Feed, fertiliser and cement plants still stack 50 kg bags by hand at the end of their filling lines. They need a bag palletizing robot, complete with gripper and stand. The plants run the machine themselves and pay for its repairs, so wearing parts must be standard and reachable with hand tools.

Empty pallets arrive on a floor conveyor that passes beneath the robot, and are loaded in front of it. Bags arrive a quarter turn away. They are dusty, leak a little air and may lie crosswise on the pallet. A bag must stay held if air or power fails, and staff must be able to free a jammed robot while the drives are off. Some plants will later fit heavier tools of their own. The robot must lift off its stand by fork truck.

| Need | Target or limit |
|---|---|
| Yearly volume | 200 |
| Rated payload, besides the supplied gripper | 120 kg |
| Bag, lying flat | up to 50 kg, 400 mm wide, 150 mm thick |
| Rate | 500 bags an hour |
| Bag centres, from the robot's vertical axis | 1,500 to 2,300 mm |
| Surfaces that bags are laid on, above the floor | 400 to 1,800 mm |
| Free passage for empty pallets | 1,300 mm wide, 600 mm high |
| Whole machine | at most 2,500 kg |
| Supply | 400 V three-phase, 10 kW; air at 6 bar |
| Protection | IP54, indoors |
| Tool mounting | ISO 9409-1-125-6-M10 |
| Truck forks | 200 x 75 mm |
| Price, without control cabinet | about US$45,000 |

The designer's answer:

**What the pallet asks of the arm**

1. **An arm on a table, not a gantry.** A gantry would need beams of some 2.3 m in two directions, on columns standing where trucks collect the pallets. An arm needs only its own stand. I put it on a welded table 1,520 mm high, so that pallets run underneath.

2. **Links of 1,200 and 1,280 mm.** The far bag on the lowest layer settles them. The open fingers hang about 670 mm below the flange, so the wrist pivot works 950 mm below the shoulder and 1,760 mm in front of it. The lower arm then leans 81 degrees, of a range of 90. Links a tenth shorter would need 91 degrees. For the near bags, the arms can fold to 36 degrees between them, which brings the flange to about 1,310 mm.

3. **Four driven axes.** Bags stay level, so a six-axis arm would carry two drives that the task never uses. Two levelling rods and an elbow link keep the wrist level without a motor. This serves the price directly.

**Keeping weight off the elbow**

4. **Both arm motors sit at the shoulder.** A motor and reducer at the elbow would weigh about 81 kg: 81 x 9.81 x 1.2 = 950 N m more at the shoulder, before the weight of the rod and tail is saved. Instead, the right motor turns a crank, and a rod moves the upper arm. The crank pin lies 400 mm behind the axis and 35 mm above it, which leaves the same 207 mm lever at both ends of the fold. The peak there is 11,000 / 0.207 = 53 kN. The rod is bowed to clear the shoulder; I estimate 180 MPa in it, of the 300 that the iron bears at this thickness.

5. **A spring balancer.** With the lower arm level and 120 kg beyond the gripper, the shoulder must hold an estimated 6,040 N m, but its drive is rated at 4,400. Two nested springs pull with 11.4 kN on a 0.181 m lever and take 2,060, which leaves 3,980. A larger drive would also do, but then either the shoulder and elbow no longer share one motor and reducer type, or both pay for the larger one.

6. **Drives.** Output is motor torque x ratio x 0.8.

| Axis | Needed | Available |
|---|---|---|
| Waist | 8,300 N m peak | 9,000 peak, 3,400 rated; reducer 4,900 |
| Shoulder | 3,980 N m held | 35 x 159 x 0.8 = 4,450; reducer 4,400 |
| Elbow | 3,300 N m held | the same |
| Flange | about 40 N m with a bag | 9.5 x 81 x 0.8 = 616; reducer 780 |

The waist figure is a quarter turn in 1.4 s: 3.2 rad/s² on an estimated 2,600 kg m² at full reach with a bag. The flange figure is the same acceleration on an estimated 12 kg m² of gripper and bag; its surplus is for the plants' own tools. Each shoulder brake holds 60 x 159 = 9,540 N m, enough even without the balancer.

**Turning round a bundle of cables**

7. **A hollow waist reducer.** A motor on the waist axis would push the harness outside, where it snags. I set the motor 291 mm off the axis and drive through an 18-tooth pinion, an idler and a 60-tooth gear. The leads rise through a tube of 76 mm bore. The reducer's own angular-contact bearings carry the arm.

8. **Gears hobbed to size and not quenched.** We have no tooth grinder, and buying ground gears works against the price. In 42CrMo4 at 30 HRC the flanks bear 760 MPa and see an estimated 490 at rated torque.

9. **Slack where the joints bend.** The harness bows out between the lower arm's legs for the shoulder and makes two turns inside that arm for the elbow. The gripper's lead rolls round a tray under the wrist, so it follows a full turn of the flange.

**Holding a leaky bag**

10. **Fingers, not suction.** At 0.2 bar, a 50 kg bag doubled for acceleration needs only 0.05 m² of suction, which fits. But the grip ends with the blower. Two jaws of six bent rods carry the bag from below. A 63 mm cylinder pulls 1,680 N on a 75 mm lever, or 126 N m per jaw. Half a bag, doubled for acceleration, and half of the pressing plate's 590 N ask (490 + 295) N x 0.157 m = 123 N m even at the very tips. At 4.5 bar, where the pressure switch stops the robot, it is 95 against 112, so the plate must be kept under 220 N by a regulator of its own, which the model lacks.

11. **Air trapped at the cylinder.** A piloted check valve in each jaw port keeps the bag held if the hose bursts. A padded plate on two guided cylinders presses the bag down during the swing.

**Materials and making at 200 a year**

- **Base, turntable, arms, crank and rods:** ductile iron, sand-cast and then machined. Patterns pay at this volume, and hollow arms need no long welds. The castings need draft, even walls and cores that can be supported. The lower arm's front wall grows to about 40 mm round the harness window, where twist enters the closed section.
- **Upper arm:** cast in two pieces, as the whole fits none of our machines. Six M20 screws clamp the joint; friction holds an estimated 9,600 N m against a peak of 7,800. The rod's 53 kN also shears the joint, and must still be brought into that sum.
- **Wrist:** A356 aluminium, sand-cast, because iron would be 2.6 times as heavy at the arm's end.
- **Pivot pins, elbow shaft and bearing spacers:** turned 42CrMo4, with ground seats.
- **Table:** S235 tube and plate, sawn, cut and welded. Its top starts at 25.4 mm and is milled to 19.05 after welding, so that weld warp doesn't bend the waist reducer's seat.
- **Gripper:** sawn aluminium profile, cut plate and folded sheet; arms, bars and fingers in stainless steel.
- **Balancer springs:** wound to order from oil-tempered silicon-chrome wire, shot-peened and preset.
- **Bought:** motors, reducers, taper roller bearings and their shims, seals, cylinders and valves. Plants can get the bearings and seals locally.

**Assembly and service**

1. Weld the table, mill its top and anchor it.
2. Join base, waist reducer, stop and turntable aside; bolt them on with eight M20 bolts and two dowels, then add the fork brackets and the connector box.
3. Fit the waist gears, cover and cable tube.
4. Lower in the lower arm with its crank, then push both reducers in from the sides and fit their motors, whose brakes hold the arm.
5. Pin on the upper arm, elbow link, drive rod and wrist.
6. Fit the waist motor and the levelling rods, then the balancer, closed on its springs under a press.
7. Mount the gripper, lay in the finished harness and connect the air.

Each axis has holes for a 6 mm gauge pin at zero. The plugs for filling grease are reached from outside. Four buttons release one brake each, only while a key is held over.

**Check against the brief**

- **Volume, 200:** not shown yet; the processes suit it, but the shop's hours for 200 must be added up.
- **Payload, 120 kg:** not shown yet. Holding it takes 3,980 and 3,300 of 4,400 N m, but the shoulder's margin is under a tenth on estimated weights, so that sum must be redone with weighed parts. The supplied gripper itself is meant for 50 kg bags.
- **Bag size:** met; about 415 mm between the fingers at the toes and 170 mm under the raised pad.
- **Rate:** to be tested. The planned moves add up to 6.0 s, or 600 an hour. At full reach, though, two turns of 1.4 s in each cycle ask 8,300 x √(2.8 / 6.0) = 5,700 N m rms of the waist, which is rated at 3,400. At 500 an hour each turn may take 2.0 s, which asks about 3,000. With 3.2 s for the other moves that fills the whole 7.2 s, so time for staggering the motors' peaks must still be found.
- **Bag positions and layers:** met at all four corners; the lower arm leans -4 to 81 degrees, of -45 to 90, and the arms stand 51 to 107 degrees apart, of 36 to 154. At the near bags straight ahead, the gripper's cylinders clear the table's front by only about 65 mm.
- **Passage:** met; 1,460 mm between the feet and 668 under the rear rail. The air hose's slack hangs behind the table. Loose, it could swing into the pallets' way, so it slides through an eye on the rear beam, 720 mm from the middle, where the passage needs 650.
- **Mass:** met; specified at 2,075 kg, which is the sum of the pieces, still to be weighed.
- **Supply:** 400 V and 6 bar met; 10 kW to be tested, as the motors total 18.5 kW; the controller must stagger their peaks. At full reach with a bag, a turn in 1.4 s would take 8,300 N m x 2.24 rad/s / 0.8 = 23 kW for the waist alone, so there the controller must give each turn 2.0 s, as 500 an hour allow; that takes 8 kW.
- **IP54:** to be tested; joints have seals, O-rings or gaskets.
- **Bag held without air or power:** to be tested for leakage, once the plate has its regulator.
- **Freeing a jammed arm:** met, in a power cut too: a 24 V battery of 7 Ah in the control cabinet backs the brake supply, and one brake draws 1 A, so it lasts for hours. The arm must be propped first, as the balancer carries only part of it. In case it isn't, a timer on the brake board releases the shoulder's and elbow's brakes in short pulses only, so that the arm sinks in steps; this is to be tested at full load.
- **Standard wearing parts, hand tools:** met for bearings, seals and bushes, which are standard sizes. The waist's gears, the balancer's springs and the plate's pad are made to order; the plants must be asked whether spares will do. A full-length spacer would have to be ground to each new pair of taper bearings, so every spacer is 0.5 mm short and made up with shims, in steps of 0.02 mm, by dial gauge. The balancer's springs still push with about 6.5 kN when the piston is off its rod, and go slack only after 314 mm, while the head's screws are 30 mm long. A metre of M16 threaded rod must therefore come with the robot, with nuts, a washer and a cup that stands on the head; these aren't in the model yet. On the bench it goes through piston and head and takes the springs, at 6,500 / 157 = 41 MPa, before the head's screws come out; a label on the head, also still missing, must say so. Its nut then slackens them by spanner. That takes 614 + 314 = 928 mm of the rod, or 964 with the longer drum called for below, and the same rod closes the balancer again.
- **Tool mounting:** met; six M10 on 125 mm, an 80 mm pilot and a 10 mm dowel hole.
- **Forks:** the pockets fit, at 212 x 80 mm. Lifting isn't shown: a pose that brings the centre of mass between the brackets, 380 mm apart, must be worked out. The air hose runs through the right-hand pair, and must be drawn out first.
- **Price:** not costed, which must be done before release. Shared drives, unground gears, sand castings and the passive wrist serve it.

Trade-offs that I accept, and two misses:

- The outside air hose follows only about half a turn of waist and flange. That covers this task, not the full ranges. Beyond that the hose can tear off and whip, so while it is fitted the controller limits both axes to the half turn that it follows.
- With the lower arm level, the outer spring is 41 mm from solid, where the usual rule wants 51 under a still load and 77 for steady cycling. At the lowest layer it has about 70. Both rules are missed, by the inner spring too, so the drum, its rod and both springs must become 36 mm longer, with the same coils.
- The waist's crush buffer folds at about 100 kN over 82 mm, which takes 8.2 kJ. At full reach and speed the arm brings about 7.8 with a bag, but an estimated 9.6 with the full payload. The drive's push adds 33 kN x 82 mm = 2.7 to either, so the stop is missed in both cases. The buffer needs a crush test, and is renewed after a blow. Before that test it must be made to fold at a mean of at least 9.6 kJ / 82 mm = 117 kN plus 9,000 N m / 0.27 m = 33 kN for the drive's push. These 150 kN leave no margin, so the 9.6 must first be checked on weighed parts; and the rest of the stop, the arm and its bearings must be shown to bear the first fold's peak, which is higher still. A longer fold won't do: at about 95 mm the lug slips off the slider.
- The table isn't stress-relieved before its last cut.

**The arm can still overrun its stop**

The stronger crush buffer called for above isn't in the model that follows. It holds up the robot's release, and so does the test of the brake pulses: the arm must neither break its stop nor fall.

design.py (build123d, millimetres) builds the pieces and their assembly, and ends with product, the parts list, where each made piece names the folder of its shop programs. Its other words: bodies: what moves as one, the first standing still; joins: how the copies of a body hold; joints: a tree, each at 0 in the pose drawn; stops: copies that meet at the end of a range; loops: pins that close a linkage; couples: gears, screws, belts and cables; followers: pushed along until they touch; springs: their two ends; cables: drawn only; order: each copy with the way it comes from, and how far; show: about six seconds of the product at work; stands: false if it is held, hung or bolted down; mounted: what a wall, door or bench holds; pushed: stays until it is moved on; yearly: how many are made in a year; spec: the ratings, loads, sizes and flows of such a product; drives: what moves each axis; tools: tool points with their payload; unit: two parts of one bought reducer or screw; tolerances: datums, sizes and fits that matter, by piece. Part 1 of 6:

FILE: design.py
"""Four-axis bag palletizing robot, 120 kg, with its sack gripper and its table. It faces -y; its right side is -x."""
import math
from collections import namedtuple
from contextlib import contextmanager
from functools import cache

from build123d import *


# ---------------------------------------------------------------- axes and links
MOUNT_Z = 1520  # the face that the robot stands on
SHOULDER_Y, SHOULDER_H = -280, 720
LOWER_ARM_L, UPPER_ARM_L = 1200, 1280
WRIST_OFFSET, FLANGE_DROP = 260, 222
CRANK = (400, 35)  # y, z of the drive rod's pins from shoulder and elbow
REAR_LEVER = (280, 120)  # y, z of the lower levelling rod's pins from shoulder and elbow
FRONT_LEVER = (-360, 265)  # y, z of the upper levelling rod's pins from elbow and wrist pivot
DRIVE_ROD_X, LOWER_ROD_X, UPPER_ROD_X, BALANCER_X = -75, 327, 218, 125
BALANCER_LEVER, BALANCER_PIVOT = 190, 600  # behind the shoulder
WAIST_RANGE, SHOULDER_RANGE, ELBOW_RANGE, FLANGE_RANGE = [-180, 180], [-45, 90], [-15, 120], [-360, 360]
FOLD_RANGE = [-64, 54]  # elbow less shoulder: 154 to 36 degrees between the arms, from buffer to buffer
PAYLOAD = 120

# ---------------------------------------------------------------- casting and machining
DRAFT, STOCK, LEAD_IN = 1.2, 3, 1
RUNNING, FIT, SEAT_FIT = 0.04, 0.015, 0.04  # off the shaft of a slip fit; off a pin in its clamped cones (g6); off a bearing's seat
PITCH = {3: 0.5, 4: 0.7, 5: 0.8, 6: 1, 8: 1.25, 10: 1.5, 12: 1.75, 16: 2, 20: 2.5}
CLEARANCE = {3: 3.4, 4: 4.5, 5: 5.5, 6: 6.6, 8: 9, 10: 11, 12: 13.5, 16: 17.5, 20: 22}
CAP_HEAD = {3: (5.5, 2.5), 4: (7, 3), 5: (8.5, 4), 6: (10, 5), 8: (13, 6), 10: (16, 8), 12: (18, 10), 16: (24, 14), 20: (30, 17)}  # ISO 4762: head, key
COUNTERBORE = {8: 15, 10: 18, 12: 20, 16: 26, 20: 32}
G1_8, G1_4, G3_8 = (9.73, 0.907), (13.16, 1.337), (16.66, 1.337)  # ISO 228: diameter, pitch
HEXAGON = {6: (10, 4, 5.2), 8: (13, 5.3, 6.8), 12: (18, 7.5, 10.8), 16: (24, 10, 14.8), 20: (30, 12.5, 18)}  # ISO 4017 and 4032: flats, head, nut

# ---------------------------------------------------------------- reducers and motors
Reducer = namedtuple("Reducer", "ratio output pilot body body_from flange seat flange_t spigot length case_screws case_m output_screws output_m grip input outlet")
WAIST = Reducer(37.34, 380, 180, 436, 22, 504, 147, 25, 420, 188, (470, 24), 16, (300, 16), 16, 136, 130, 0)  # lengths from the output's face; screws: circle, count; outlet: the radius of the output's grease port
ARM = Reducer(159, 230, 130, 284, 10, 325, 80, 25, 284, 111, (304, 16), 12, (190, 12), 16, 76, 52, 45)
HAND = Reducer(81, 140, 70, 186, 6, 224, 30, 20, 190, 74, (208, 16), 8, (100, 6), 10, 52, 36, 25)
PLUG_RING, PLUG_SEAT, PLUG_SPOT = (12.2, 16, 1.5), 26, 2  # the DIN 7603 ring under a grease plug; its milled seat on a casting, and the depth of that on the gear cover
PILOT_DEPTH, WAIST_O_RING, ARM_O_RING, HAND_O_RING, OUTLET_O_RING, GREASE_WAY = 8, 414, 278, 184, 14, 8
Seal = namedtuple("Seal", "seal od seal_w")
TUBE_SEAL = Seal(85, 110, 12)
Motor = namedtuple("Motor", "side spigot circle screw flange_t shaft shaft_l key_w key_h key_l key_depth rotor stack frame_l length")
BIG_MOTOR = Motor(180, 114.3, 200, 12, 18, 35, 79, 10, 8, 50, 5, 108, 125, 205, 252)
SMALL_MOTOR = Motor(130, 110, 145, 8, 12, 22, 55, 6, 6, 32, 3.5, 74, 90, 150, 188)
POWER_THREAD, ENCODER_THREAD, SOCKET_H, O_RING_CORD, O_RING_ROOM = 35, 22, 14, 3, 2.3

# ---------------------------------------------------------------- table
TABLE_W, TABLE_FRONT, TABLE_REAR = 1860, -925, 555
TUBE, TUBE_WALL, RAIL, RAIL_WALL = 139.7, 6.35, 63.5, 3.175
TOP_T, TOP_W, TOP_FRONT = 19.05, 1000, -400
TOP_PLATE_T = 25.4  # the plate as it is welded on; it is then milled flat for the robot's foot
FOOT_T, FOOT_W, ANCHOR_PITCH, LEG_CAP_T = 19.05, 260, 205, 4.76  # feet
FRAME_Z = MOUNT_Z - TOP_T
LEG_L = FRAME_Z - FOOT_T - LEG_CAP_T
LEG_X, LEG_YS = (TABLE_W - TUBE) / 2, (TABLE_FRONT + TUBE / 2, TABLE_REAR - TUBE / 2)
CROSS_L, SIDE_L = TABLE_W - 2 * TUBE, TABLE_REAR - TABLE_FRONT - 2 * TUBE
JOIST_Y = 160
REGULATOR_Y, REGULATOR_SCREWS = 330, (-17, 17)
HOSE_EYE, HOSE_EYE_D, HOSE_EYE_T = (-720, 600, 1380), 30, 6.35  # it keeps the air hose's slack out of the pallets' passage
SIDE_RAIL_Z, REAR_RAIL_Z, POST_X = 320, 700, 505
POST_L = FRAME_Z - TUBE - REAR_RAIL_Z - RAIL / 2

# ---------------------------------------------------------------- base
BASE_H, BASE_R, BASE_WALL, BASE_FOOT_T, BASE_REAR = 120, 256, 14, 34, 294
BASE_BOLTS = [(sx * x, sy * 264) for sx in (-1, 1) for sy in (-1, 1) for x in (195, 262)]
BASE_DOWELS = [(-228, -264), (228, 264)]
SHELF_Z, SHELF_D, SUMP_D, SUMP_T, SUMP_SCREWS, SUMP_O_RING, DRAIN_Z = 80, 338, 392, 13, (372, 12), 345, 91  # the floor of the waist's grease bath
SUMP_PILOT, SUMP_PLATE_T, HAND_HOLE = 344, 19.05, (420, 160)  # the pilot centres the tube's seal, which is reached through the table
BRACKET_X, BRACKET_Y, BRACKET_BOLTS, BRACKET_FOOT_T = 300, 190, (28, 72), 38
BOX_W, BOX_D, BOX_H, BOX_WALL = 280, 210, 312, 9
BOX_SCREWS = [(x, z) for x in (-100, 100) for z in (46, 88)]
BOX_EAR_YS, BOX_EAR_H, BOX_EAR_GAP = (126, 166), 16, 170
PANEL_W, PANEL_H, PANEL_R, PANEL_T, PANEL_Z = 268, 288, 8, 4.76, 160
PANEL_SCREWS = [(x, z) for x in (-124, -42, 42, 124) for z in (-134, -45, 45, 134) if abs(x) > 100 or abs(z) > 100]
OPENING_W, OPENING_H, OPENING_R, GASKET_T, GASKET_ROOM = 224, 248, 12, 2, 1.6  # the panel's gasket is squeezed by a fifth on a land 20 wide
SOCKETS, AIR_INLETS, EARTH_AT, BATTERY_AT, BATTERY_SCREWS = [(-45, -80), (-45, 40)], [(56, 50), (90, 50)], (75, -108), (-45, -20), (-38, 38)
SOCKET_HOLE, BUTTON_D, BULKHEAD_D = (86, 35), 16, 16
SOCKET_SCREWS = [(x * 103 / 2, y * 32 / 2) for x in (-1, 1) for y in (-1, 1)]  # bulkhead housing, size 16B
BUTTONS, KEY_AT, KEY_D = [(x, 105) for x in (-90, -54, -18, 18)], (75, 105), 22  # a button lifts its brake only while the key is held over
BOARD_AT, BOARD_W, BOARD_H, BOARD_T, BOARD_POST = (72, -34), 64, 96, 1.6, 10
BOARD_HOLES = [(x * (BOARD_W / 2 - 5), y * (BOARD_H / 2 - 5)) for x in (-1, 1) for y in (-1, 1)]
BUTTON_ROW, BRAKE_ROW, DRIVE_ROW, SUPPLY_AT, KEY_TERMINAL_AT, POLE_PITCH = 34, -10, -33, (-24, -8), (-24, 26), 3.5  # the board's terminals
ZONE_SWITCH_Y, ZONE_SWITCH_Z, ZONE_SWITCH_GAP = 121, 284, 4
ENTRY_W, ENTRY_H, ENTRY_Z, GROMMET_T, GROMMET_SQUEEZE, GROMMET_SLIT = 160, 62, 51, 8, 2, 0.5  # the harness leaves the box through a slit rubber block
GROMMET_HOLES = {"shoulder Power": (54, -13, 13), "flange Power": (18, -13, 10), "waist Power": (-18, -13, 13), "elbow Power": (-54, -13, 13), "shoulder Encoder": (60, 13, 7), "gripper": (40, 13, 8),
                 "waist Encoder": (20, 13, 7), "flange Encoder": (0, 13, 7), "air 2": (-20, 13, 8), "air 1": (-40, 13, 8), "elbow Encoder": (-60, 13, 7)}  # x, z and diameter

# ---------------------------------------------------------------- waist
TURNTABLE_Z = MOUNT_Z + BASE_H + WAIST.seat + WAIST.flange_t
RIM_R, RIM_T, DECK_R, PAD_H, SEAT_D, SEAT_H = 298, 22, 246, 41, 272, 44  # the deck inside the rim, and the gear case's seat on it
AXIS_H = MOUNT_Z + SHOULDER_H - TURNTABLE_Z
CHEEK_IN, CHEEK_OUT, CHEEK_R, CHEEK_REAR, LEG_OUT, CHIN_H, CHEEK_WALL = 172, 245, 169, -95, 285, 235, 15
RIGHT_EAR, LEFT_EAR, EAR_PAD, EAR_PAD_D = (-40, -8), (258, 295), 2, 60
CHEEK_PORT = (-168, 164, 72)  # y, z and diameter of the way for the motor leads and their plugs
CHEEK_RIM_R, CHEEK_RIM_T, CHEEK_RIM_HOLES = 189, 12, (35, 55, 75, 95, 115)  # on the right cheek's inner edge; degrees forward from upright
CAM_R, CAM_IN, CAM_T, CAM_SCREW_R = 334, 272, 15.88, 284
UPPER_CAM, LOWER_CAM, CAM_SPAN, CAM_HOLES, CAM_SCREWS = -85, -65, 76, (-30, -10, 10, 30), (-95, -55)  # degrees from +x; only the lower cam has a switch
RIM_BUFFER = (-135, 240)
BACK_WALL, ROOT_R = 18, 16  # the wall that ties the balancer's two brackets together; the fillet at the feet
Stop = namedtuple("Stop", "xs lever lean seat size met")  # buffers as high as wide: their lever about the shoulder, their lean from upright, their seat under the axis, and the angle that meets them
# Each stop has 10 degrees to give before metal meets. The lower arm's two then hold 2.2 kJ at 17 MPa, an overrun at full speed and load, and its weight at 3 MPa; the crank's holds 1.1 kJ
FRONT_STOP, REAR_STOP, CRANK_STOP = ARM_STOPS = Stop((-12, 74), -135, 31, 120, 80, 91), Stop((45,), 235, -47, 175, 100, -47), Stop((-126,), 200, -47, 175, 80, -17)
STOP_STUD = (12, 22)
# The waist's stop: a lug under the rim pushes a slider along, which meets a crush buffer 1.6 degrees past either end of the range
STOP_TURN, STOP_R, STOP_TRAVEL, STOP_PLAY = 30, 290, 48, 1
LUG_R, LUG_W, LUG_H, LUG_CROWN = 268, 54, 58, 75  # its flanks are crowned, as it turns 19 degrees while a buffer folds
LUG_ROOT_W, LUG_ROOT_H = 80, 24  # it is wider above the slider's tongue
STOP_FOOT_T, STOP_CHEEK_T, STOP_END_T, STOP_CHEEK_H = 19.05, 15.88, 19.05, 67
SLIDER_L, SLIDER_W, SLIDER_H, SLIDER_LIFT, TONGUE_T, TONGUE_H = 88.9, 50.8, 98, 2, 26, 33  # the lug overlaps the tongue by 30
SLIDER_PINS, SLIDER_PIN_H, SLIDER_PIN = (-30, 30), 19, (16.01, 80)
CRUSH_D, CRUSH_BORE, CRUSH_L, CRUSH_FLOOR, CRUSH_H, CRUSH_STROKE = 38, 31.4, 130, 10, 47, 82  # it bears the drive's push, and folds at about 100 kN
STOP_GAP, STOP_END_Y = SLIDER_W / 2 + STOP_PLAY, STOP_TRAVEL + SLIDER_L / 2 + CRUSH_L
GAUGE_D, ARM_GAUGE, HAND_GAUGE = 6, (95, 153), (60, 112)  # a gauge pin passes these holes when the axis stands at zero; y, z from the shoulder, and x, y from the flange
WAIST_GAUGE = (STOP_R - STOP_GAP - STOP_CHEEK_T / 2, 136)
PAD_CLAMPS, CHEEK_CLAMPS = (300, 8), [(-132, 220), (-175, 222), (-225, 195), (-215, 222), (-260, 220)]  # holes to clamp the casting by
MODULE, CENTRE_TEETH, IDLER_TEETH, PINION_TEETH, BACKLASH = 3, 60, 58, 18, 0.08
IDLER_R = MODULE * (CENTRE_TEETH + IDLER_TEETH) / 2
PINION_R = IDLER_R + MODULE * (IDLER_TEETH + PINION_TEETH) / 2
GEAR_CASE_TURN, GEAR_FLOOR_T, GEAR_ROOM, GEAR_COVER_H, STAND_H = 168, 12.2, 44, 56, 160
GEAR_Z, GEAR_W = 5, 32
SEAT_SCREWS, FLOOR_SCREWS = ([(u, side * v) for u, v in half for side in (-1, 1)] for half in (((-82, 82), (20, 116)), ((130, 112), (222, 102))))  # into the turntable; into the case's floor
GEAR_CASE_SCREWS = SEAT_SCREWS + FLOOR_SCREWS
SLEEVE_BORE, SLEEVE_SCREWS, SLEEVE_PILOT = 92, (110, 6), 4
IDLER_BEARING, IDLER_FIT, IDLER_BOSS_Z, PINION_TOP, GREASE_AT = (25, 52, 15), 0.012, 40, 150, [(110, -62), (110, 62)]  # 6205, seats m5 and N7
GREASE_SEATS = [(u, v, GEAR_COVER_H - PLUG_SPOT) for u, v in GREASE_AT]
GEAR_DOWELS, GEAR_DOWEL_L, GEAR_DOWEL_DOWN = [(-30, -114), (-30, 114)], 45, 15  # through turntable, floor and cover
NEEDLE_BEARING = (30, 37, 16)  # BK3016, at the pinion's foot
CABLE_TUBE_D, CABLE_TUBE_BORE, CABLE_TUBE_END, TUBE_LEAD_IN = 88, 76.2, SHELF_Z - SUMP_T - 6, 8
GEAR_CASE_Z = TURNTABLE_Z + SEAT_H + GEAR_FLOOR_T
CABLE_TUBE_L = GEAR_CASE_Z + GEAR_COVER_H + 1 - MOUNT_Z - CABLE_TUBE_END

# ---------------------------------------------------------------- shoulder
OUTPUT_X = CHEEK_OUT - ARM.seat
MOTOR_FLANGE_D, MOTOR_BOSS_D, MOTOR_FLANGE_T, PLUG_R = 332, 274, 34, 118
MOTOR_X = CHEEK_OUT + ARM.flange_t + MOTOR_FLANGE_T
CRANK_IN, CRANK_R, CRANK_LUG_HOLE = -108, 132, (52, 174)
CRANK_DRAIN = (-138, 0, -CRANK_R)
ARM_FOOT_R, ARM_RIGHT, LEG_GAP, ARM_WALL = 130, -100, (-58, 120), 12
FOOT_BEARING = (80, 140, 26)  # 6216
JOURNAL_SCREWS, JOURNAL_COLLAR, FOOT_FLOAT = (46, 4), 94, 1
ARM_BACK = ((330, 96), (930, 68))  # height and half depth at both ends of the taper
BUFFER_D, BUFFER_H, LONG_BUFFER_H = 40, 30, 50
ARM_BUFFERS = [(-55, 345), (-55, 915)]  # they meet the crank and the tail some 3 degrees before metal would
ARM_BANDS, ARM_BOSS_Z, ARM_BOSS_X = (475, 750), 272, ARM_RIGHT - 68
ARM_PAD_ENDS, ARM_PAD_W, ARM_BAND_W, ARM_BAND_H = (500, 720), 132, 160, 28
SILL_Y, SILL_RAMP = -31, (700, 820)  # the inner face of the thick wall round the harness's window, and the heights between which it swells

# ---------------------------------------------------------------- harness
Clamp = namedtuple("Clamp", "bore stand grams")
WAIST_CLAMP, ARM_CLAMP = Clamp(35, 49, 45), Clamp(22, 30, 20)  # drawn shut on their bundles, which measure 35.9 and 22.2 when free
IN_WAIST_CLAMP = {"shoulder Power": (11, 2.3), "elbow Power": (-11, 2.4), "waist Power": (-1.7, 11), "shoulder Encoder": (8.1, 11.5), "elbow Encoder": (-0.6, 1.4), "waist Encoder": (3.5, -4.1),
                  "flange Power": (2.6, -12.4), "flange Encoder": (-5.7, -12.9), "air 2": (-11, -7.9), "air 1": (-3.7, -5.3), "gripper": (10.7, -8.2)}
IN_ARM_CLAMP = {"flange Power": (0, -6.1), "flange Encoder": (7.4, -1.8), "air 2": (-7.1, -0.6), "air 1": (-3.1, 6.4), "gripper": (4.8, 5.2)}
LOWER_CLAMP_Z, UPPER_CLAMPS = 400, [(-425, 62), (-1000, 17)]  # on the arms' right walls
SHOULDER_BOW = (75, 0, 60)  # the harness bows out between the lower arm's legs, which is its slack for the shoulder
COIL_R, COIL_Z, COIL_PITCH, COIL_TURNS = 40, 480, 170, 2  # 270 of slack in the lower arm, of which the elbow draws 150
BRACKET_T, HARNESS_FOOT, HARNESS_LEG, HARNESS_CLAMP_H, HARNESS_SCREWS = 4.76, 36, 48, 34, [(-25, y) for y in (-14, 14)]
CLIP_AXIS, CLIP_SCREW, CLIP_T = 6.8, 12.5, 2  # P-clip for 8 mm
RING_BORE, RING_AT = 38, (-32, -16)  # the spare cable ring on the wrist, from its screw

# ---------------------------------------------------------------- pivots, all on pairs of taper roller bearings
Bearing = namedtuple("Bearing", "name bore od t b cup roller rollers angle lean apex reach seal seal_w spacer grams")
SMALL = Bearing("30206", 30, 62, 17.25, 16, 14, 7.5, 16, 13.856, 11.927, -100.123, 111.295, 45, 8, 37, (76, 154))
MEDIUM = Bearing("30208", 40, 80, 19.75, 18, 16, 9.4, 17, 13.856, 11.992, -131.026, 144.387, 60, 8, 48, (139, 281))
LARGE = Bearing("30212", 60, 110, 23.75, 22, 19, 11.8, 19, 14.931, 13.126, -170.172, 187.151, 80, 10, 70, (290, 590))
SEAL_GAP, CONE_FIT = 1.25, 0.02  # behind a seal; on a pin under a pressed cone (m5)
SHIM_T = 0.5  # the shims between a spacer and its cone, as drawn; the pair of bearings decides
LINK_EYE, LINK_EYE_R, LINK_BOSS, LINK_GAP = 29, 49, 45, 3  # half width and radius of an eye; the boss that carries its pin
PIN_PAD_D = 76  # the faced pad under a pin's flange
LINK_PIN_SCREWS, LINK_CAP_SCREWS, FORK_PIN_SCREWS, ELBOW_CAP_SCREWS = (66, 3), (77, 3), (82, 4), (131, 4)
ROD_EYE, ROD_EYE_R, NOSE, FORK_GAP, FORK_EAR = 32, 58, 62, 4, 30
PIN_FLANGE_T, END_PLATE_T = 8, 8
ELBOW_HUB, ELBOW_EAR, ELBOW_R, LINK_HUB = 88, 128, 82, (133, 295)
ELBOW_CAP_D, ELBOW_CAP_T, COLLAR_D, COLLAR_T, LOCK_NUT_T = 152, 12, 94, 5, 11
LAP_X, LAP_BACK, LAP_Y, LAP_END = -9, 66, 86, 286  # the tail is screwed on, as the whole arm fits no machine
LAP_SCREWS, LAP_HEAD = [(y, z) for y in (110, 185, 260) for z in (33, 89)], 5  # class 12.9 at 170 kN each: friction holds 9,600 N m, and the drive's peak gives 7,800 at the end of the fold
LAP_DOWELS, LAP_DOWEL, LAP_REAMED = [(147, 32), (222, 90)], (16.01, 40), 15.97  # 16 m6 dowels, driven in for good

# ---------------------------------------------------------------- balancer
DRUM_D, DRUM_BORE, DRUM_FRONT, DRUM_REAR, DRUM_END, DRUM_BOSS = 222, 204, -232, 318, 18, 128
DRUM_FLANGE, DRUM_PILOT, DRUM_HEAD_T, DRUM_HEAD_SCREWS, DRUM_HOLE, DRUM_REAR_HOLES = 230, 206, 18, (218, 12), 36, (120, 4)
ROD_D, ROD_FLATS, ROD_SEAT, PISTON_D, PISTON_T, SPRING_L = 34.925, 30, 3, 194, 18, 490
# Wire, outside, active coils, free length; the outer is wound right-hand, the inner left-hand. Together 6.8 kN upright and 11.4 kN level: 445 to 700 MPa down to a pallet's lowest layer
# They are of oil-tempered silicon-chrome wire, shot-peened and preset, and their ends are ground square
OUTER_SPRING, INNER_SPRING = (17, 194, 11.5, 820), (13, 146, 15.5, 815)
SPRING_RIB, SPRING_RIB_H = (INNER_SPRING[1] + 1, OUTER_SPRING[1] - 2 * OUTER_SPRING[0] - 1), 10  # it stands between the two springs, and centres both
GUIDE_D, GUIDE_BORE, GUIDE_SEAT, GUIDE_FRONT, GUIDE_L, WIPER = 69, 38.1, 62, 30, 226, Seal(35, 52, 7)
GUIDE_COLLAR, SPRING_SLEEVE = (75, 5), (69.85, 117, 220)  # the sleeve lies on the guide, and keeps the inner spring straight: bore, outside, length
EYE_SHANK = 105
EYE_Z, SPRING_Z = BALANCER_LEVER - BALANCER_PIVOT, DRUM_FRONT + PILOT_DEPTH
PISTON_Z = SPRING_Z + SPRING_L
ROD_L = PISTON_Z + ROD_SEAT - EYE_Z - EYE_SHANK
TRUNNION_D, TRUNNION_L, TRUNNION_SCREWS = 40, 60, (66, 3)
Bush = namedtuple("Bush", "bore od length flange grams")
DRUM_BUSH, ROD_BUSH, JAW_BUSH, SWIVEL_BUSH = Bush(40, 44, 26, 53, 63), Bush(35, 39, 26, 47, 55), Bush(25, 28, 21.5, 35, 24), Bush(20, 23, 16.5, 30, 15)

# ---------------------------------------------------------------- wrist
WRIST_R, WRIST_TOP, WRIST_MOTOR_Z, WRIST_BOTTOM = 124, -52, -100, -150
WRIST_OUTPUT_Z = WRIST_BOTTOM - HAND.seat - HAND.flange_t
WRIST_AIR = [(-92, 22), (-92, -22)]  # the ends of the two air lines, from the flange's axis
WRIST_PLUGS = [(-WRIST_R, -WRIST_OFFSET + y, -113) for y in (-30, 30)]  # grease in, and its vent; it leaves through the tool flange's bore
WRIST_CLAMPS = [(-45, -120), (0, -100), (45, -120)]  # holes to clamp the casting by
PLUG_PLATE_Y, PLUG_PLATE_SCREWS, PLUG_AT, PLUG_CLIP_AT = -WRIST_OFFSET - WRIST_R - 2, [(x, -92) for x in (-8, 30)], (14, 18), (14, -128)  # the plate that carries the gripper's plug; x, z
TOOL_T = FLANGE_DROP + WRIST_OUTPUT_Z
TOOL_D, TOOL_SCREWS, TOOL_PILOT, TOOL_DOWEL = 160, (125, 6), 80, 10  # ISO 9409-1-125-6-M10
TOOL_BORE = 64  # the way to the reducer's drain plug

# ---------------------------------------------------------------- gripper, from the tool flange
HEAD_W, HEAD_D, HEAD_T, HEAD_RECESS, CHEEK_PLATE_T = 280, 260, 19.05, 3, 12.7
HEAD_SCREW_YS, BEAM_SCREW_YS = (-100, -40, 100), (-110, 116)
BEAM, BEAM_L, BEAM_Z = 60, 730, -245
BEAM_X, CHANNEL_Z = (HEAD_W - BEAM) / 2, BEAM_Z - BEAM / 2
CHANNEL_L, CHANNEL_Y, CHANNEL_T, CHANNEL_LIP, CHANNEL_SCREW_YS = 452, (170, 396), 6.35, 52, (280, 350)
JAW_Y, JAW_Z, JAW_SHAFT_D, JAW_SHAFT_L, JAW_TILT, JAW_HUB_R, CROSS_PIN = 225, -333, 25, 484, 10, 25, 8
JAW_SHAFT_R, JAW_SHAFT_LEAD = (JAW_SHAFT_D - 0.03) / 2, 0.4
JAW_BLOCK_X, JAW_BLOCK_T, JAW_BLOCK_W, JAW_BLOCK_SCREWS = 210, 25.4, 76.2, (-26, 26)
JAW_BLOCK_TOP, JAW_ARM_T = CHANNEL_Z - CHANNEL_T - JAW_Z, 15.88
JAW_ARM_X = JAW_BLOCK_X + JAW_BLOCK_T / 2 + 1.7 + JAW_ARM_T / 2
FINGER_D, FINGER_OUT, FINGER_TOP, FINGER_KNEE, FINGER_TOE, FINGER_BEND, FINGER_R, FINGER_THREAD = 12.7, 70, 44, 286, 145, 76, 25, 56
FINGER_XS = [-300 + 120 * k for k in range(6)]
BAR_L, BAR_W, BAR_T, BAR_DOWNS = 640, 25.4, 19.05, (72, 168)
LEVER_L, LEVER_T, LEVER_LEAN, CYLINDER_SLOPE, BALL_W, ROD_END_L = 80, 19.05, 13, 15, 21, 64  # the jaws swing from 20 degrees out, with their tips 535 apart, to 16 in, with 135
LEVER_X = BALL_W / 2 + 3
CYLINDER_SIDE, CYLINDER_L, CYLINDER_CAP, CYLINDER_STROKE, CYLINDER_PIVOT, CYLINDER_REACH = 75, 171, 35, 50, 16, 150  # ISO 15552, 63 x 50
CYLINDER_BORE = 63
CYLINDER_Y = JAW_Y + CYLINDER_REACH * math.cos(math.radians(CYLINDER_SLOPE)) - LEVER_L * math.sin(math.radians(CYLINDER_SLOPE))
CYLINDER_Z = JAW_Z + CYLINDER_REACH * math.sin(math.radians(CYLINDER_SLOPE)) + LEVER_L * math.cos(math.radians(CYLINDER_SLOPE))
ROD_LINE = Vector(CYLINDER_Y - JAW_Y, CYLINDER_Z - JAW_Z) - Vector(0, LEVER_L).rotate(Axis.Z, LEVER_LEAN + JAW_TILT)  # from the lever's pin to the trunnions
ROD_OUT = ROD_LINE.length - CYLINDER_REACH  # beyond half its stroke
TRUNNION_BLOCK_X, TRUNNION_BLOCK_T, TRUNNION_BLOCK_W, TRUNNION_BLOCK_SCREWS = 46.7, 19.05, 44.45, (-12, 12)
PRESS_Y, PRESS_STROKE, PRESS_BODY, PRESS_PLATE_Z, PRESS_YOKE_T = 52, 175, (48, 100, 220), -453, 12
PRESS_X, PRESS_Z = HEAD_W / 2 + CHEEK_PLATE_T + PRESS_BODY[0] / 2, PRESS_PLATE_Z + PRESS_YOKE_T + PRESS_STROKE + 1
PRESS_SCREWS, YOKE_SCREWS, GUIDE_Y = [(y, z) for y in (-20, 20) for z in (85, 155)], (-18, 18), 37
CARRIER_T, POST_D, SPACER_L = 9.53, 15.875, 67
UPPER_POSTS = [(x, PRESS_Y + y) for x in (-130, 130) for y in (-40, 40)]
LOWER_POSTS = [(x, y) for x in (-95, 95) for y in (-100, 100)]
TRAY_L, TRAY_W, TRAY_H, TRAY_T, PAD_T = 400, 280, 72, 3.04, 12
SENSOR_AT = (-168, 0)
CAMERA_Y, CAMERA_ARM_L, CAMERA_ARM_W, CAMERA_ARM_T, CAMERA_FOOT_T = -52, 310, 76, 4.76, 6.35
CAMERA_Z, CAMERA_ROOT, CAMERA_TIP, CAMERA_AT = -38, 136, 84, 278
CAMERA_FOOT_SCREWS, CAMERA_SCREWS = [(y, z) for y in (-18, 18) for z in (-32, -112)], [(x, y) for x in (-18, 18) for y in (-18, 18)]
VALVE_AT, VALVE_SCREWS = (-92, -125), (-48, 48)
# The gripper's lead runs along the wall of a tray that hangs from the wrist, turns back in a rolling bend, and winds on the tool flange
LOOP_D, LOOP_FLOOR_D, LOOP_WALL, LOOP_Z, LOOP_H, LOOP_GRIP, LOOP_BEND, LEAD_D = 300, 200, 3, 6, 19, -45, 111, 8
LOOP_POSTS, LOOP_POST_Z, LOOP_SCREW_Z, LOOP_TAB_AT = [(x, 158) for x in (-28, 28)], FLANGE_DROP - 144, 13, (-5, -128)
LOOP_SLOT, LOOP_CLIP_AT = [(-91, -34, 9), (-91, 22, 9)], (-91, 48)
LOOP_SLEEVE = (6.2, 8)  # it takes the screw's clamping force off the plastic
INLET_W, INLET_FOOT, INLET_LEG, INLET_T, INLET_Y, INLET_SCREWS, INLET_DROP = 76, 125, 80, 4.76, 425, (310, 345), 50

X, Y, Z = Vector(1, 0, 0), Vector(0, 1, 0), Vector(0, 0, 1)
ON_FLOOR = (Align.CENTER, Align.CENTER, Align.MIN)
CUTS = []  # the machined features of the piece that was built last, for its program


# ================================================================ modelling features
def across(x):
    """The plane of a side view at x: u is y and v is z."""
    return Plane((x, 0, 0), x_dir=Y, z_dir=X)


def frame_at(at, up, along=None):
    up = Vector(up)
    return Plane(Vector(at), x_dir=along or (Y * up.X if abs(up.X) > 0.9 else X - up * up.X), z_dir=up)


def ring(pattern, at=(0, 0, 0), up=Z, start=None):
    """The points of a bolt circle (diameter, count); they straddle the axes unless the first one's angle is given."""
    plane, (d, count) = frame_at(at, Vector(*map(abs, Vector(up)))), pattern
    start = 180 / count if start is None else start
    return [plane.from_local_coords(Vector(d / 2, 0).rotate(Axis.Z, start + 360 * k / count)) for k in range(count)]


def belt(circles, inset=0):
    """The outline that a belt takes round circles (u, v, radius), anticlockwise; a negative radius is a hollow."""
    circles = [(Vector(u, v), r - inset) for u, v, r in circles]
    leave = [math.atan2((b - a).Y, (b - a).X) - math.acos((r - s) / (b - a).length) for (a, r), (b, s) in zip(circles, circles[1:] + circles[:1])]
    on = lambda k, angle: circles[k][0] + Vector(math.cos(angle), math.sin(angle)) * circles[k][1]
    edges = []
    for k, (_, r) in enumerate(circles):
        turn = (leave[k] - leave[k - 1]) % math.tau - (math.tau if r < 0 else 0)
        edges.append(Edge.make_three_point_arc(on(k, leave[k - 1]), on(k, leave[k - 1] + turn / 2), on(k, leave[k])))
        edges.append(Edge.make_line(on(k, leave[k]), on((k + 1) % len(circles), leave[k])))
    return Face(Wire(edges))


def corners(u0, u1, v0, v1, r):
    return [(u1 - r, v0 + r, r), (u1 - r, v1 - r, r), (u0 + r, v1 - r, r), (u0 + r, v0 + r, r)]


def slab(plane, face, height, edge=0, draft=DRAFT):
    """A drafted pad on the plane (under it, if the height is negative), with its far edge rounded."""
    with BuildPart() as pad:
        extrude(face, abs(height), taper=draft)
        if edge:
            fillet(pad.edges().group_by(Axis.Z)[-1], edge)
        if height < 0:
            mirror(about=Plane.XY, mode=Mode.REPLACE)
    return plane * pad.part.solid()


def parted(plane, face, below, above, edge=0, draft=DRAFT):
    """A body that is drafted both ways from its parting plane."""
    return slab(plane, face, above, edge, draft) + slab(plane, face, -below, edge, draft)


def prism(plane, face, low, high):
    return Solid.extrude(plane.offset(low) * face, plane.z_dir * (high - low))


def flare(low, high):
    """A straight loft between two like outlines, flat between their straight sides."""
    side = lambda a, b: Face(Wire.make_polygon([a @ 0, a @ 1, b @ 1, b @ 0])) if a.geom_type == GeomType.LINE else Face.make_surface_from_curves(a, b)
    return Solid(Shell([low, high, *map(side, low.edges(), high.edges())]))


def disc(u, v, r):
    return Face(Wire(Edge.make_circle(r, Plane((u, v, 0)))))


def rod(at, up, d, length):
    return Solid.make_cylinder(d / 2, length, frame_at(at, up))


def block(x0, x1, y0, y1, z0, z1):
    return Solid.make_box(x1 - x0, y1 - y0, z1 - z0, Plane((x0, y0, z0)))


def wall_at(plane, face, near):
    """The point of an outline that lies nearest to a point outside it, and the way out there."""
    at = face.outer_wire().closest_points(Vector(near))[0]
    return plane.from_local_coords(at), (plane.from_local_coords(Vector(near)) - plane.from_local_coords(at)).normalized()


def cored(at, up, d, below, above, draft=2):
    """A cast hole that opens both ways from the parting."""
    cone = lambda way, h: Solid.make_cone(d / 2, d / 2 + h * math.tan(math.radians(draft)), h, frame_at(at, Vector(up) * way))
    return cone(1, above) + cone(-1, below)


def creases(shape, angle=25):
    """The edges at which two faces meet at more than that angle."""
    faces = {}
    for face in shape.faces():
        for edge in face.edges():
            faces.setdefault(edge, []).append(face)
    return ShapeList(e for e, pair in faces.items() if len(pair) == 2 and pair[0].normal_at(e @ 0.5).get_angle(pair[1].normal_at(e @ 0.5)) > angle)


def sculpt(side, front, plane, radius, x=0, reach=260):
    """A link from its side view, drafted from the parting at x, and its view on another plane, with the corners rounded."""
    with BuildPart() as link:
        add(parted(across(x), side, reach, reach) if reach > 0 else prism(across(x), side, reach, -reach))
        add(prism(plane, front, -2000, 2000), mode=Mode.INTERSECT)
        fillet(creases(link.part), radius)
    return link.part.solid()


def outline(points):
    """A closed section from points (diameter, z) or (diameter, z, chamfer)."""
    plain, out = [Vector(p[0] / 2, p[1]) for p in points], []
    for k, p in enumerate(points):
        sides = (plain[k - 1], plain[(k + 1) % len(plain)])
        out += [plain[k] + (q - plain[k]).normalized() * p[2] for q in sides] if len(p) > 2 else [plain[k]]
    return [(round(p.X, 4), round(p.Y, 4)) for p in out]


def revolved(points):
    with BuildPart() as body:
        with BuildSketch(Plane.XZ):
            Polygon(*outline(points), align=None)
        revolve(axis=Axis.Z)
    return body.part


def casting(body, room=None):
    """The piece as it comes from the foundry; room: what its cores keep free."""
    add(body)
    if room:
        add(room, mode=Mode.SUBTRACT)
    CUTS.append({"cut": "casting", "shape": body - room if room else body})


def turned(*points):
    CUTS.append({"cut": "turned", "section": outline(points)})
    add(revolved(points))


def plate(face, t):
    CUTS.append({"cut": "plate", "face": face, "t": t})
    extrude(face, t, dir=Z)


def folded(face, t, r, folds, k=0.38):
    """Sheet from its blank: each fold (way, distance) turns what lies beyond that distance up by 90 degrees."""
    CUTS.append({"cut": "plate", "face": face, "t": t, "r": r, "k": k, "folds": folds})
    allowance, base, parts = math.pi / 2 * (r + k * t), face, []
    for way, at in folds:
        side = frame_at(way * at, Z, way)
        strip = lambda a, b: side * Pos((a + b) / 2, 0) * Face.make_rect(b - a, 4000)
        hinge = Axis((0, 0, r + t), -Y)
        for bend in (face & strip(0, allowance)).faces():
            zone = side.to_local_coords(bend).bounding_box()
            root = Face(Wire.make_polygon([(0, zone.min.Y, 0), (0, zone.max.Y, 0), (0, zone.max.Y, t), (0, zone.min.Y, t)]))
            parts.append(side * Solid.revolve(root, 90, hinge))
        for flange in (face & strip(allowance, 2000)).faces():
            parts.append(side * Solid.extrude(side.to_local_coords(flange), Z * t).translate(X * -allowance).rotate(hinge, 90))
        base -= strip(0, 2000)
    add([Solid.extrude(base.face(), Z * t), *parts])


def facing(at, up, d, inner=0, high=STOCK + 0.5):
    """A round machined face; inner: the hole that it lies round."""
    CUTS.append({"cut": "facing", "at": Vector(at), "up": Vector(up), "d": d, "inner": inner, "high": high})
    add(rod(at, up, d, high), mode=Mode.SUBTRACT)


def flat(at, up, size, high=STOCK + 0.5, corner=10):
    """A rectangular machined face."""
    CUTS.append({"cut": "flat", "at": Vector(at), "up": Vector(up), "size": size, "high": high, "corner": corner})
    add(prism(frame_at(at, up), belt(corners(-size[0] / 2, size[0] / 2, -size[1] / 2, size[1] / 2, corner)), 0, high), mode=Mode.SUBTRACT)


def bore(at, up, d, depth, rough=0, lead=LEAD_IN, through=False):
    """A seat with its lead-in; rough: the hole that is there before."""
    CUTS.append({"cut": "bore", "at": Vector(at), "up": Vector(up), "d": d, "depth": depth, "rough": rough, "lead": lead, "through": through})
    mouth = [(d, -lead), (d + 2 * lead, 0)] if lead else [(d, 0)]
    add(frame_at(at, up) * revolved([(0, 0), (0, -depth - through), (d, -depth - through), *mouth]), mode=Mode.SUBTRACT)


def pilot_step(z, d, outside, high):
    """A pilot with its lead-in, left standing when the rim round it is milled down to z."""
    CUTS.append({"cut": "pilot", "at": Z * z, "up": Z, "d": d, "outside": outside, "high": high, "lead": LEAD_IN})
    add(revolved([(d, z), (outside + 2, z), (outside + 2, z + high), (d - 2 * LEAD_IN, z + high), (d, z + high - LEAD_IN)]), mode=Mode.SUBTRACT)


def holes(points, up, d, depth, blind=False, head=None, sunk=0, ream=False, above=0):
    """Drilled holes; head: (diameter, depth) of a counterbore; sunk: the diameter of a countersink."""
    drill = round(d - (0.5 if d > 13 else 0.2), 1) if ream else d
    CUTS.append({"cut": "holes", "points": [Vector(p) for p in points], "up": Vector(up), "d": d, "drill": drill, "depth": depth, "blind": blind, "head": head, "sunk": sunk, "ream": ream, "above": above})
    mouth = [(d, -head[1]), (head[0], -head[1]), (head[0], above)] if head else [(d, (d - sunk) / 2), (sunk, 0)] if sunk else [(d, above)]
    floor = [(drill, -depth), (drill, 0.5 - depth), (d, 0.5 - depth)] if ream and blind else [(d, -depth)]
    tool = revolved([(0, above), (0, -depth - blind * 0.18 * drill), *floor, *mouth])
    add([frame_at(p, up) * tool for p in points], mode=Mode.SUBTRACT)


def tapped(points, up, m, depth, through=False, pitch=None, above=0):
    """Tapped holes at their major diameter; a blind one is drilled three pitches deeper."""
    pitch = pitch or PITCH[m]
    core = round(m - pitch + 0.01, 1) if m - pitch < 13 else round(2 * (m - pitch)) / 2
    CUTS.append({"cut": "tapped", "points": [Vector(p) for p in points], "up": Vector(up), "m": m, "pitch": pitch, "d": core, "depth": depth, "through": through, "above": above})
    end = [(0, -depth)] if through else [(0, -depth - 3 * pitch - 0.18 * core), (core, -depth - 3 * pitch), (core, -depth)]
    tool = revolved([(0, above), *end, (m, -depth), (m, above)])
    add([frame_at(p, up) * tool for p in points], mode=Mode.SUBTRACT)


def keyseat(at, up, along, w, length, depth):
    CUTS.append({"cut": "keyseat", "at": Vector(at), "up": Vector(up), "along": Vector(along), "w": w, "length": length, "depth": depth})
    add(prism(frame_at(at, up, along), belt([((length - w) / 2, 0, w / 2), ((w - length) / 2, 0, w / 2)]), -depth, 1), mode=Mode.SUBTRACT)


def keyway(w, to, z0, z1):
    """A broached keyway toward +x in a bore along z."""
    CUTS.append({"cut": "keyway", "w": w, "to": to, "from": z0, "until": z1})
    add(block(0, to, -w / 2, w / 2, z0, z1), mode=Mode.SUBTRACT)


def teeth(count, z0, z1):
    """Involute teeth, 20 degrees, the first on +x."""
    CUTS.append({"cut": "teeth", "count": count, "from": z0, "until": z1})
    pitch_r, angle = MODULE * count / 2, math.radians(20)
    base, root, tip = pitch_r * math.cos(angle), pitch_r - 1.25 * MODULE, pitch_r + MODULE + 0.5
    involute = lambda r: math.tan(a := math.acos(min(base / r, 1))) - a
    half_gap = lambda r: (math.pi * MODULE / 2 + BACKLASH) / (2 * pitch_r) + involute(r) - involute(pitch_r)
    radii = [max(base, root) + (tip - max(base, root)) * (k / 5) ** 1.5 for k in range(6)]
    flanks = [[Vector(r * math.cos(half_gap(r)), side * r * math.sin(half_gap(r))) for r in radii] for side in (1, -1)]
    with BuildSketch() as gap:
        with BuildLine():
            for flank in flanks:
                Spline(flank)
            floor = [flank[0].normalized() * root for flank in flanks] if base > root else []
            Polyline(flanks[0][0], *floor, flanks[1][0])
            Line(flanks[0][-1], flanks[1][-1])
        make_face()
    tool = prism(Plane.XY, gap.face(), z0, z1)
    add([Rot(0, 0, 360 * (k + 0.5) / count) * tool for k in range(count)], mode=Mode.SUBTRACT)


def sawn(section, length, **words):
    CUTS.append({"cut": "sawn", "length": length, "section": words})
    extrude(section, length / 2, both=True)


def spigot_room(reducer):
    """The depth of the seat for a reducer's spigot and the O-ring on its end."""
    return reducer.length - reducer.seat - reducer.flange_t + O_RING_ROOM


def seat_depth(bearing):
    return bearing.t + SEAL_GAP + bearing.seal_w


def bearing_back(bearing, half):
    """From the middle of a hub to the outer face of an inner ring."""
    return half - SEAL_GAP - bearing.seal_w


def cone_gap(bearing, half):
    """The room between the two inner rings in a hub."""
    return 2 * (bearing_back(bearing, half) - bearing.b)


def hub(centre, half, radius, bearing):
    """Both faces and both seats of a hub that carries two taper roller bearings back to back."""
    for side in (X, -X):
        facing(Vector(centre) + side * half, side, 2 * radius + 6, bearing.od - 14)
        bore(Vector(centre) + side * half, side, bearing.od - SEAT_FIT, seat_depth(bearing), bearing.od - 14)


def hub_hole(centre, half, bearing):
    return cored(centre, X, bearing.od - 14, half + STOCK + 1, half + STOCK + 1)


def back_facing(at, up, d, hole):
    """A pad on the far side of a bore, faced in the set-up that cuts the bore."""
    facing(at, -up, d, hole)
    CUTS[-1].update(cut="back face", up=Vector(up))


def pin_pad(at, foot=2):
    """The cast pad for a pin's flange; at: the boss's left face."""
    x, y, z = at
    return slab(across(x - LINK_BOSS + foot), disc(y, z, PIN_PAD_D / 2), -foot - STOCK)


def pin_boss(at, pad=True):
    """The boss of an overhung pin, from its left face."""
    facing(at, X, 2 * LINK_EYE_R + 12, SMALL.seal - 8)
    bore(at, X, SMALL.seal, LINK_BOSS + STOCK * pad, SMALL.seal - 8, through=True)
    if pad:
        back_facing(Vector(at) - X * LINK_BOSS, X, PIN_PAD_D + 2, SMALL.seal)
    tapped(ring(LINK_PIN_SCREWS, at, X, 90), X, 6, LINK_BOSS, through=True)


def stop_circles(stop, circles, moving=False):
    """Circles (along the seat, above it, radius) of a stop as y and z from the shoulder; moving: on the link that meets it."""
    return [(*tuple(Vector(stop.lever + u, v - stop.seat).rotate(Axis.Z, stop.lean - stop.met * moving))[:2], r) for u, v, r in circles]


def stop_seats(stop):
    """Where its buffers stand on the turntable, and which way."""
    (y, z, _), = stop_circles(stop, [(0, 0, 0)])
    return [Vector(x, SHOULDER_Y + y, AXIS_H + z) for x in stop.xs], Z.rotate(Axis.X, stop.lean)


def heel_pad(stop, t=26):
    """The side view of the pad that meets a buffer."""
    return stop_circles(stop, corners(-stop.size / 2, stop.size / 2, stop.size, stop.size + t, 5), True)


def clamp_hole(at, way, wall):
    """For the screw of a harness clamp that stands inside a wall."""
    holes([at + way * wall], way, CLEARANCE[6], wall + 0.5, sunk=2.24 * 6)


def fork(centre, half, spot):
    """Both ears of a fork round a hub of that half width; the pin's flange lies on the right one."""
    outer = half + FORK_GAP + FORK_EAR
    for side in (X, -X):
        facing(Vector(centre) + side * outer, side, spot, MEDIUM.seal - 8)
        bore(Vector(centre) + side * outer, side, MEDIUM.seal, FORK_EAR, MEDIUM.seal - 8, through=True)
    tapped(ring(FORK_PIN_SCREWS, Vector(centre) - X * outer, X, 45), -X, 6, 14)


# ================================================================ castings
@cache
def base_body():
    lug_x, lug = BRACKET_X + 78, 22
    quarter = [(lug_x, BRACKET_Y - 20, lug), (lug_x, BRACKET_Y + 20, lug), (322, 256, -24), (272, 272, 24), (160, 272, 24)]
    right = [(u, -v, r) for u, v, r in quarter[::-1]] + [(345, -88, -58), (345, 88, -58)] + quarter
    foot = right[:4] + right[4:-1] + [(-u, -v, r) for u, v, r in right]
    floor = Plane.XY.offset(-STOCK)
    with BuildPart() as base:
        add(slab(floor, belt([c for c in foot if abs(c[0]) != 160]), BASE_FOOT_T + 2 * STOCK, 4))
        add(slab(floor, disc(0, 0, BASE_R + 3), BASE_H + 2 * STOCK, 3))
        add(slab(floor, belt(corners(-BOX_W / 2, BOX_W / 2, 150, BASE_REAR + 5, 14)), 112, 6))  # cable tunnel
    return base.part

def base_room():
    floor = Plane.XY.offset(-STOCK)
    with BuildPart() as room:
        add(slab(floor, disc(0, 0, BASE_R - BASE_WALL), SHELF_Z, 12, 2))
        add(rod((0, 0, 0), Z, SHELF_D, BASE_H))
        add(slab(Plane.XY.offset(BASE_H - spigot_room(WAIST) + STOCK), disc(0, 0, WAIST.spigot / 2 - STOCK), 26, 0, 1))
        add(slab(floor, belt(corners(-82, 82, 180, BASE_REAR + 40, 20)), SHELF_Z, 10, 2))
        add(slab(floor, belt(corners(-124, 124, 150, BASE_REAR - 28, 16)), SHELF_Z - 1, 10, 2))
    return room.part


def make_base():
    with BuildPart() as base:
        casting(base_body(), base_room())
        flat((0, 0, 0), -Z, (860, 600))
        facing((0, 0, BASE_H), Z, 2 * BASE_R + 10, WAIST.spigot - 14)
        bore((0, 0, BASE_H), Z, WAIST.spigot + RUNNING, spigot_room(WAIST), SHELF_D)
        facing((0, 0, SHELF_Z), -Z, SUMP_D + 4, SHELF_D)
        bore((0, 0, SHELF_Z), -Z, SUMP_O_RING + 2 * O_RING_CORD + 1, O_RING_ROOM, SHELF_D, lead=0)
        bore((0, 0, SHELF_Z), -Z, SUMP_PILOT, SUMP_PLATE_T - SUMP_T + 2, SHELF_D, lead=0)
        tapped(ring(SUMP_SCREWS, Z * SHELF_Z), -Z, 8, 14)
        holes([(BASE_R + 1, 0, DRAIN_Z)], X, 8, BASE_R + 3 - SHELF_D / 2, above=2)
        tapped([(BASE_R + 1, 0, DRAIN_Z)], X, 12, 14, pitch=1.5, above=2)
        tapped(ring(WAIST.case_screws, (0, 0, BASE_H), Z), Z, 16, 26)
        for sx in (-1, 1):
            for sy in (-1, 1):
                flat((sx * (BRACKET_X + 62), sy * BRACKET_Y, BASE_FOOT_T), Z, (136, 76))
        for x, y in BASE_BOLTS:
            facing((x, y, BASE_FOOT_T), Z, 44)
        holes([(x, y, BASE_FOOT_T) for x, y in BASE_BOLTS], Z, CLEARANCE[20], BASE_FOOT_T)
        tapped([(sx * (BRACKET_X + x), sy * BRACKET_Y, BASE_FOOT_T) for sx in (-1, 1) for sy in (-1, 1) for x in BRACKET_BOLTS], Z, 16, BASE_FOOT_T, through=True)
        holes([(x, y, 0) for x, y in BASE_DOWELS], -Z, 12, 20, blind=True, ream=True)
        for z, up in ((50, Z), (50, -Z)):
            flat((0, BASE_REAR + 10, z), up, (640, 20), high=66, corner=9.6)  # the seat of the connector box
        tapped([(x, BASE_REAR, z) for x, z in BOX_SCREWS], Y, 10, 20)
    return base.part


@cache
def fork_bracket_casting():
    """Along x from its heel, in the plane of its web. The pocket takes a fork of 200 x 75."""
    web = Plane.XZ
    body = [(12, 12 - STOCK, 12), (166, 12 - STOCK, 12), (362, 122, 12), (362, 210, 12), (128, 210, 12), (96, 62, -20), (12, BRACKET_FOOT_T + STOCK - 12, 12)]
    with BuildPart() as bracket:
        add(parted(web, belt(body), 25, 25, 3))
        add(parted(web, belt([(306, 268, 32), (262, 216, 10), (350, 216, 10)]), 11, 11, 4))  # lifting eye
        for window in (belt(corners(140, 352, 128, 208, 8)), belt([(306, 264, 16), (282, 232, 7), (330, 232, 7)]), disc(202, 72, 22)):
            for way in (1, -1):
                add(slab(web, window, 27 * way, 0, -2), mode=Mode.SUBTRACT)
        for way in (1, -1):
            add(slab(web.offset(7 * way), belt([(150, 18, 8), (162, 18, 8), (316, 106, 8), (150, 106, 8)]), 20 * way, 0, -3), mode=Mode.SUBTRACT)
    return bracket.part


def make_fork_bracket():
    with BuildPart() as bracket:
        casting(fork_bracket_casting())
        flat((85, 0, 0), -Z, (230, 80))
        flat((38, 0, BRACKET_FOOT_T), Z, (106, 80), high=5)
        holes([(x, 0, BRACKET_FOOT_T) for x in BRACKET_BOLTS], Z, CLEARANCE[16], BRACKET_FOOT_T)
    return bracket.part


def box_side(inset):
    rear, front = BOX_D + STOCK + 2, -STOCK - 2
    return belt([(rear - 18, 22, 18), (rear - 18, BOX_H - 18, 18), (138, BOX_H - 18, 18), (108, 238, -12), (100, 204, 18), (66, 168, -16), (front + 18, 134, 18), (front + 18, 22, 18)], inset)


def entry_outline(inset=0):
    return belt(corners(-ENTRY_W / 2, ENTRY_W / 2, -ENTRY_H / 2, ENTRY_H / 2, 14), inset)


def box_room():
    with BuildPart() as room:
        add(prism(across(0), box_side(BOX_WALL + 3), BOX_WALL - BOX_W / 2, BOX_W / 2 - BOX_WALL))
        add(block(-BOX_W, BOX_W, 14, BOX_D - 14, 0, BOX_H), mode=Mode.INTERSECT)
        add(prism(Plane.XZ, Pos(0, ENTRY_Z) * entry_outline(), -20, 40))
        add(prism(Plane.XZ, Pos(0, PANEL_Z) * belt(corners(-OPENING_W / 2, OPENING_W / 2, -OPENING_H / 2, OPENING_H / 2, OPENING_R)), -BOX_D - 40, 20 - BOX_D))
    return room.part


def connector_box_body():
    ridge = belt(corners(*BOX_EAR_YS, BOX_H - 12, BOX_H + BOX_EAR_H, 8))
    return parted(across(0), box_side(0), BOX_W / 2, BOX_W / 2, 5) + parted(across(0), ridge, BOX_W / 2 - 6, BOX_W / 2 - 6, 3)


def make_connector_box():
    with BuildPart() as box:
        casting(connector_box_body(), box_room())
        flat((0, 0, 78), -Y, (320, 190), high=6)
        flat((0, BOX_D, PANEL_Z), Y, (320, 350), high=6)
        flat((0, BOX_EAR_YS[1] + 1, BOX_H + 16), -Y, (BOX_EAR_GAP, 30), high=BOX_EAR_YS[1] - BOX_EAR_YS[0] + 2)  # it leaves an ear at each end of the ridge
        holes([(x, 0, z) for x, z in BOX_SCREWS], -Y, CLEARANCE[10], 14)
        tapped([(x, BOX_D, PANEL_Z + z) for x, z in PANEL_SCREWS], Y, 6, 14, through=True)
        facing((0, ZONE_SWITCH_Y, ZONE_SWITCH_Z), -Y, 30)
        tapped([(0, ZONE_SWITCH_Y, ZONE_SWITCH_Z)], -Y, 18, 13, through=True, pitch=1)
    return box.part


def case_point(u, v, z=0):
    return Vector(u, v, z).rotate(Axis.Z, GEAR_CASE_TURN)


def turntable_bowl(inset, top):
    """The round neck that widens into the two cheeks."""
    neck = belt(corners(-266, 266, -262, 262, 245), inset)
    brim = belt(corners(-LEG_OUT, LEG_OUT, -432, 262, 70), inset)
    with BuildPart() as bowl:
        add(flare(Pos(0, 0, 78) * neck, Pos(0, 0, 275) * brim))
        add(prism(Plane.XY, neck, RIM_T - (1 if inset == 0 else 0), 78))
        add(block(-400, 400, -500, CHEEK_REAR - inset, 0, top), mode=Mode.INTERSECT)
    return bowl.part


def stop_bed():
    """The bowl's front wall is thickened from cheek to cheek into the seats of the buffers."""
    r = 6
    apron = stop_circles(REAR_STOP, [(54, -r, r), (-88, 2 * r, -2 * r)])
    ridge = stop_circles(FRONT_STOP, [(38, -r, r), (-40, r, -r)])
    return Pos(SHOULDER_Y, AXIS_H) * belt([(apron[0][0] + 2, -AXIS_H, r), *apron, *ridge, (-CHEEK_R, CHIN_H - AXIS_H + 1 - r, r), (-CHEEK_R, -AXIS_H, r)])


def turntable_hollow():
    room = (turntable_bowl(CHEEK_WALL, 300) & block(-CHEEK_IN, CHEEK_IN, -500, 0, PAD_H, 300)) + [block(-CHEEK_IN, CHEEK_IN, -500, 0, CHIN_H, 300), block(-CHEEK_IN, CHEEK_IN, -185, 0, PAD_H, 300)]
    return room - prism(across(0), stop_bed(), -CHEEK_OUT, CHEEK_OUT)


def stop_lug():
    with BuildSketch() as plan:
        add(belt(corners(DECK_R, RIM_R - 3, -LUG_W, LUG_W, 1)))
        for side in (1, -1):
            add(disc(LUG_R, side * (LUG_CROWN - LUG_W / 2), LUG_CROWN), mode=Mode.INTERSECT)
        fillet(plan.vertices(), 3)
    root = belt(corners(DECK_R, RIM_R - 3, -LUG_ROOT_W / 2, LUG_ROOT_W / 2, 18))
    return prism(Plane.XY, plan.face(), -LUG_H, 0) + prism(Plane.XY, root, -LUG_ROOT_H, 4)


def root_fillet(way, at, x0, x1):
    """The cove at the foot of a wall that stands on the deck at y = at and faces that way."""
    u, top = at + way * ROOT_R, PAD_H + ROOT_R
    return prism(across(0), Face(Wire.make_polygon([(at - way, PAD_H - 1), (u, PAD_H - 1), (u, top), (at - way, top)])) - disc(u, top, ROOT_R), x0, x1)


BACK_WALL_ENDS = [(RIGHT_EAR[1] - 1, (224, 30), (402, 258)), (LEFT_EAR[0] + 1, (62, 16), (300, 204))]  # x, foot and top: at the right bracket's back, and at the left ear's lower edge


def back_wall():
    with BuildPart() as wall:
        loft([across(x) * belt([(*foot, BACK_WALL / 2 + 3), (*top, BACK_WALL / 2)]) for x, foot, top in BACK_WALL_ENDS], ruled=True)
    return wall.part
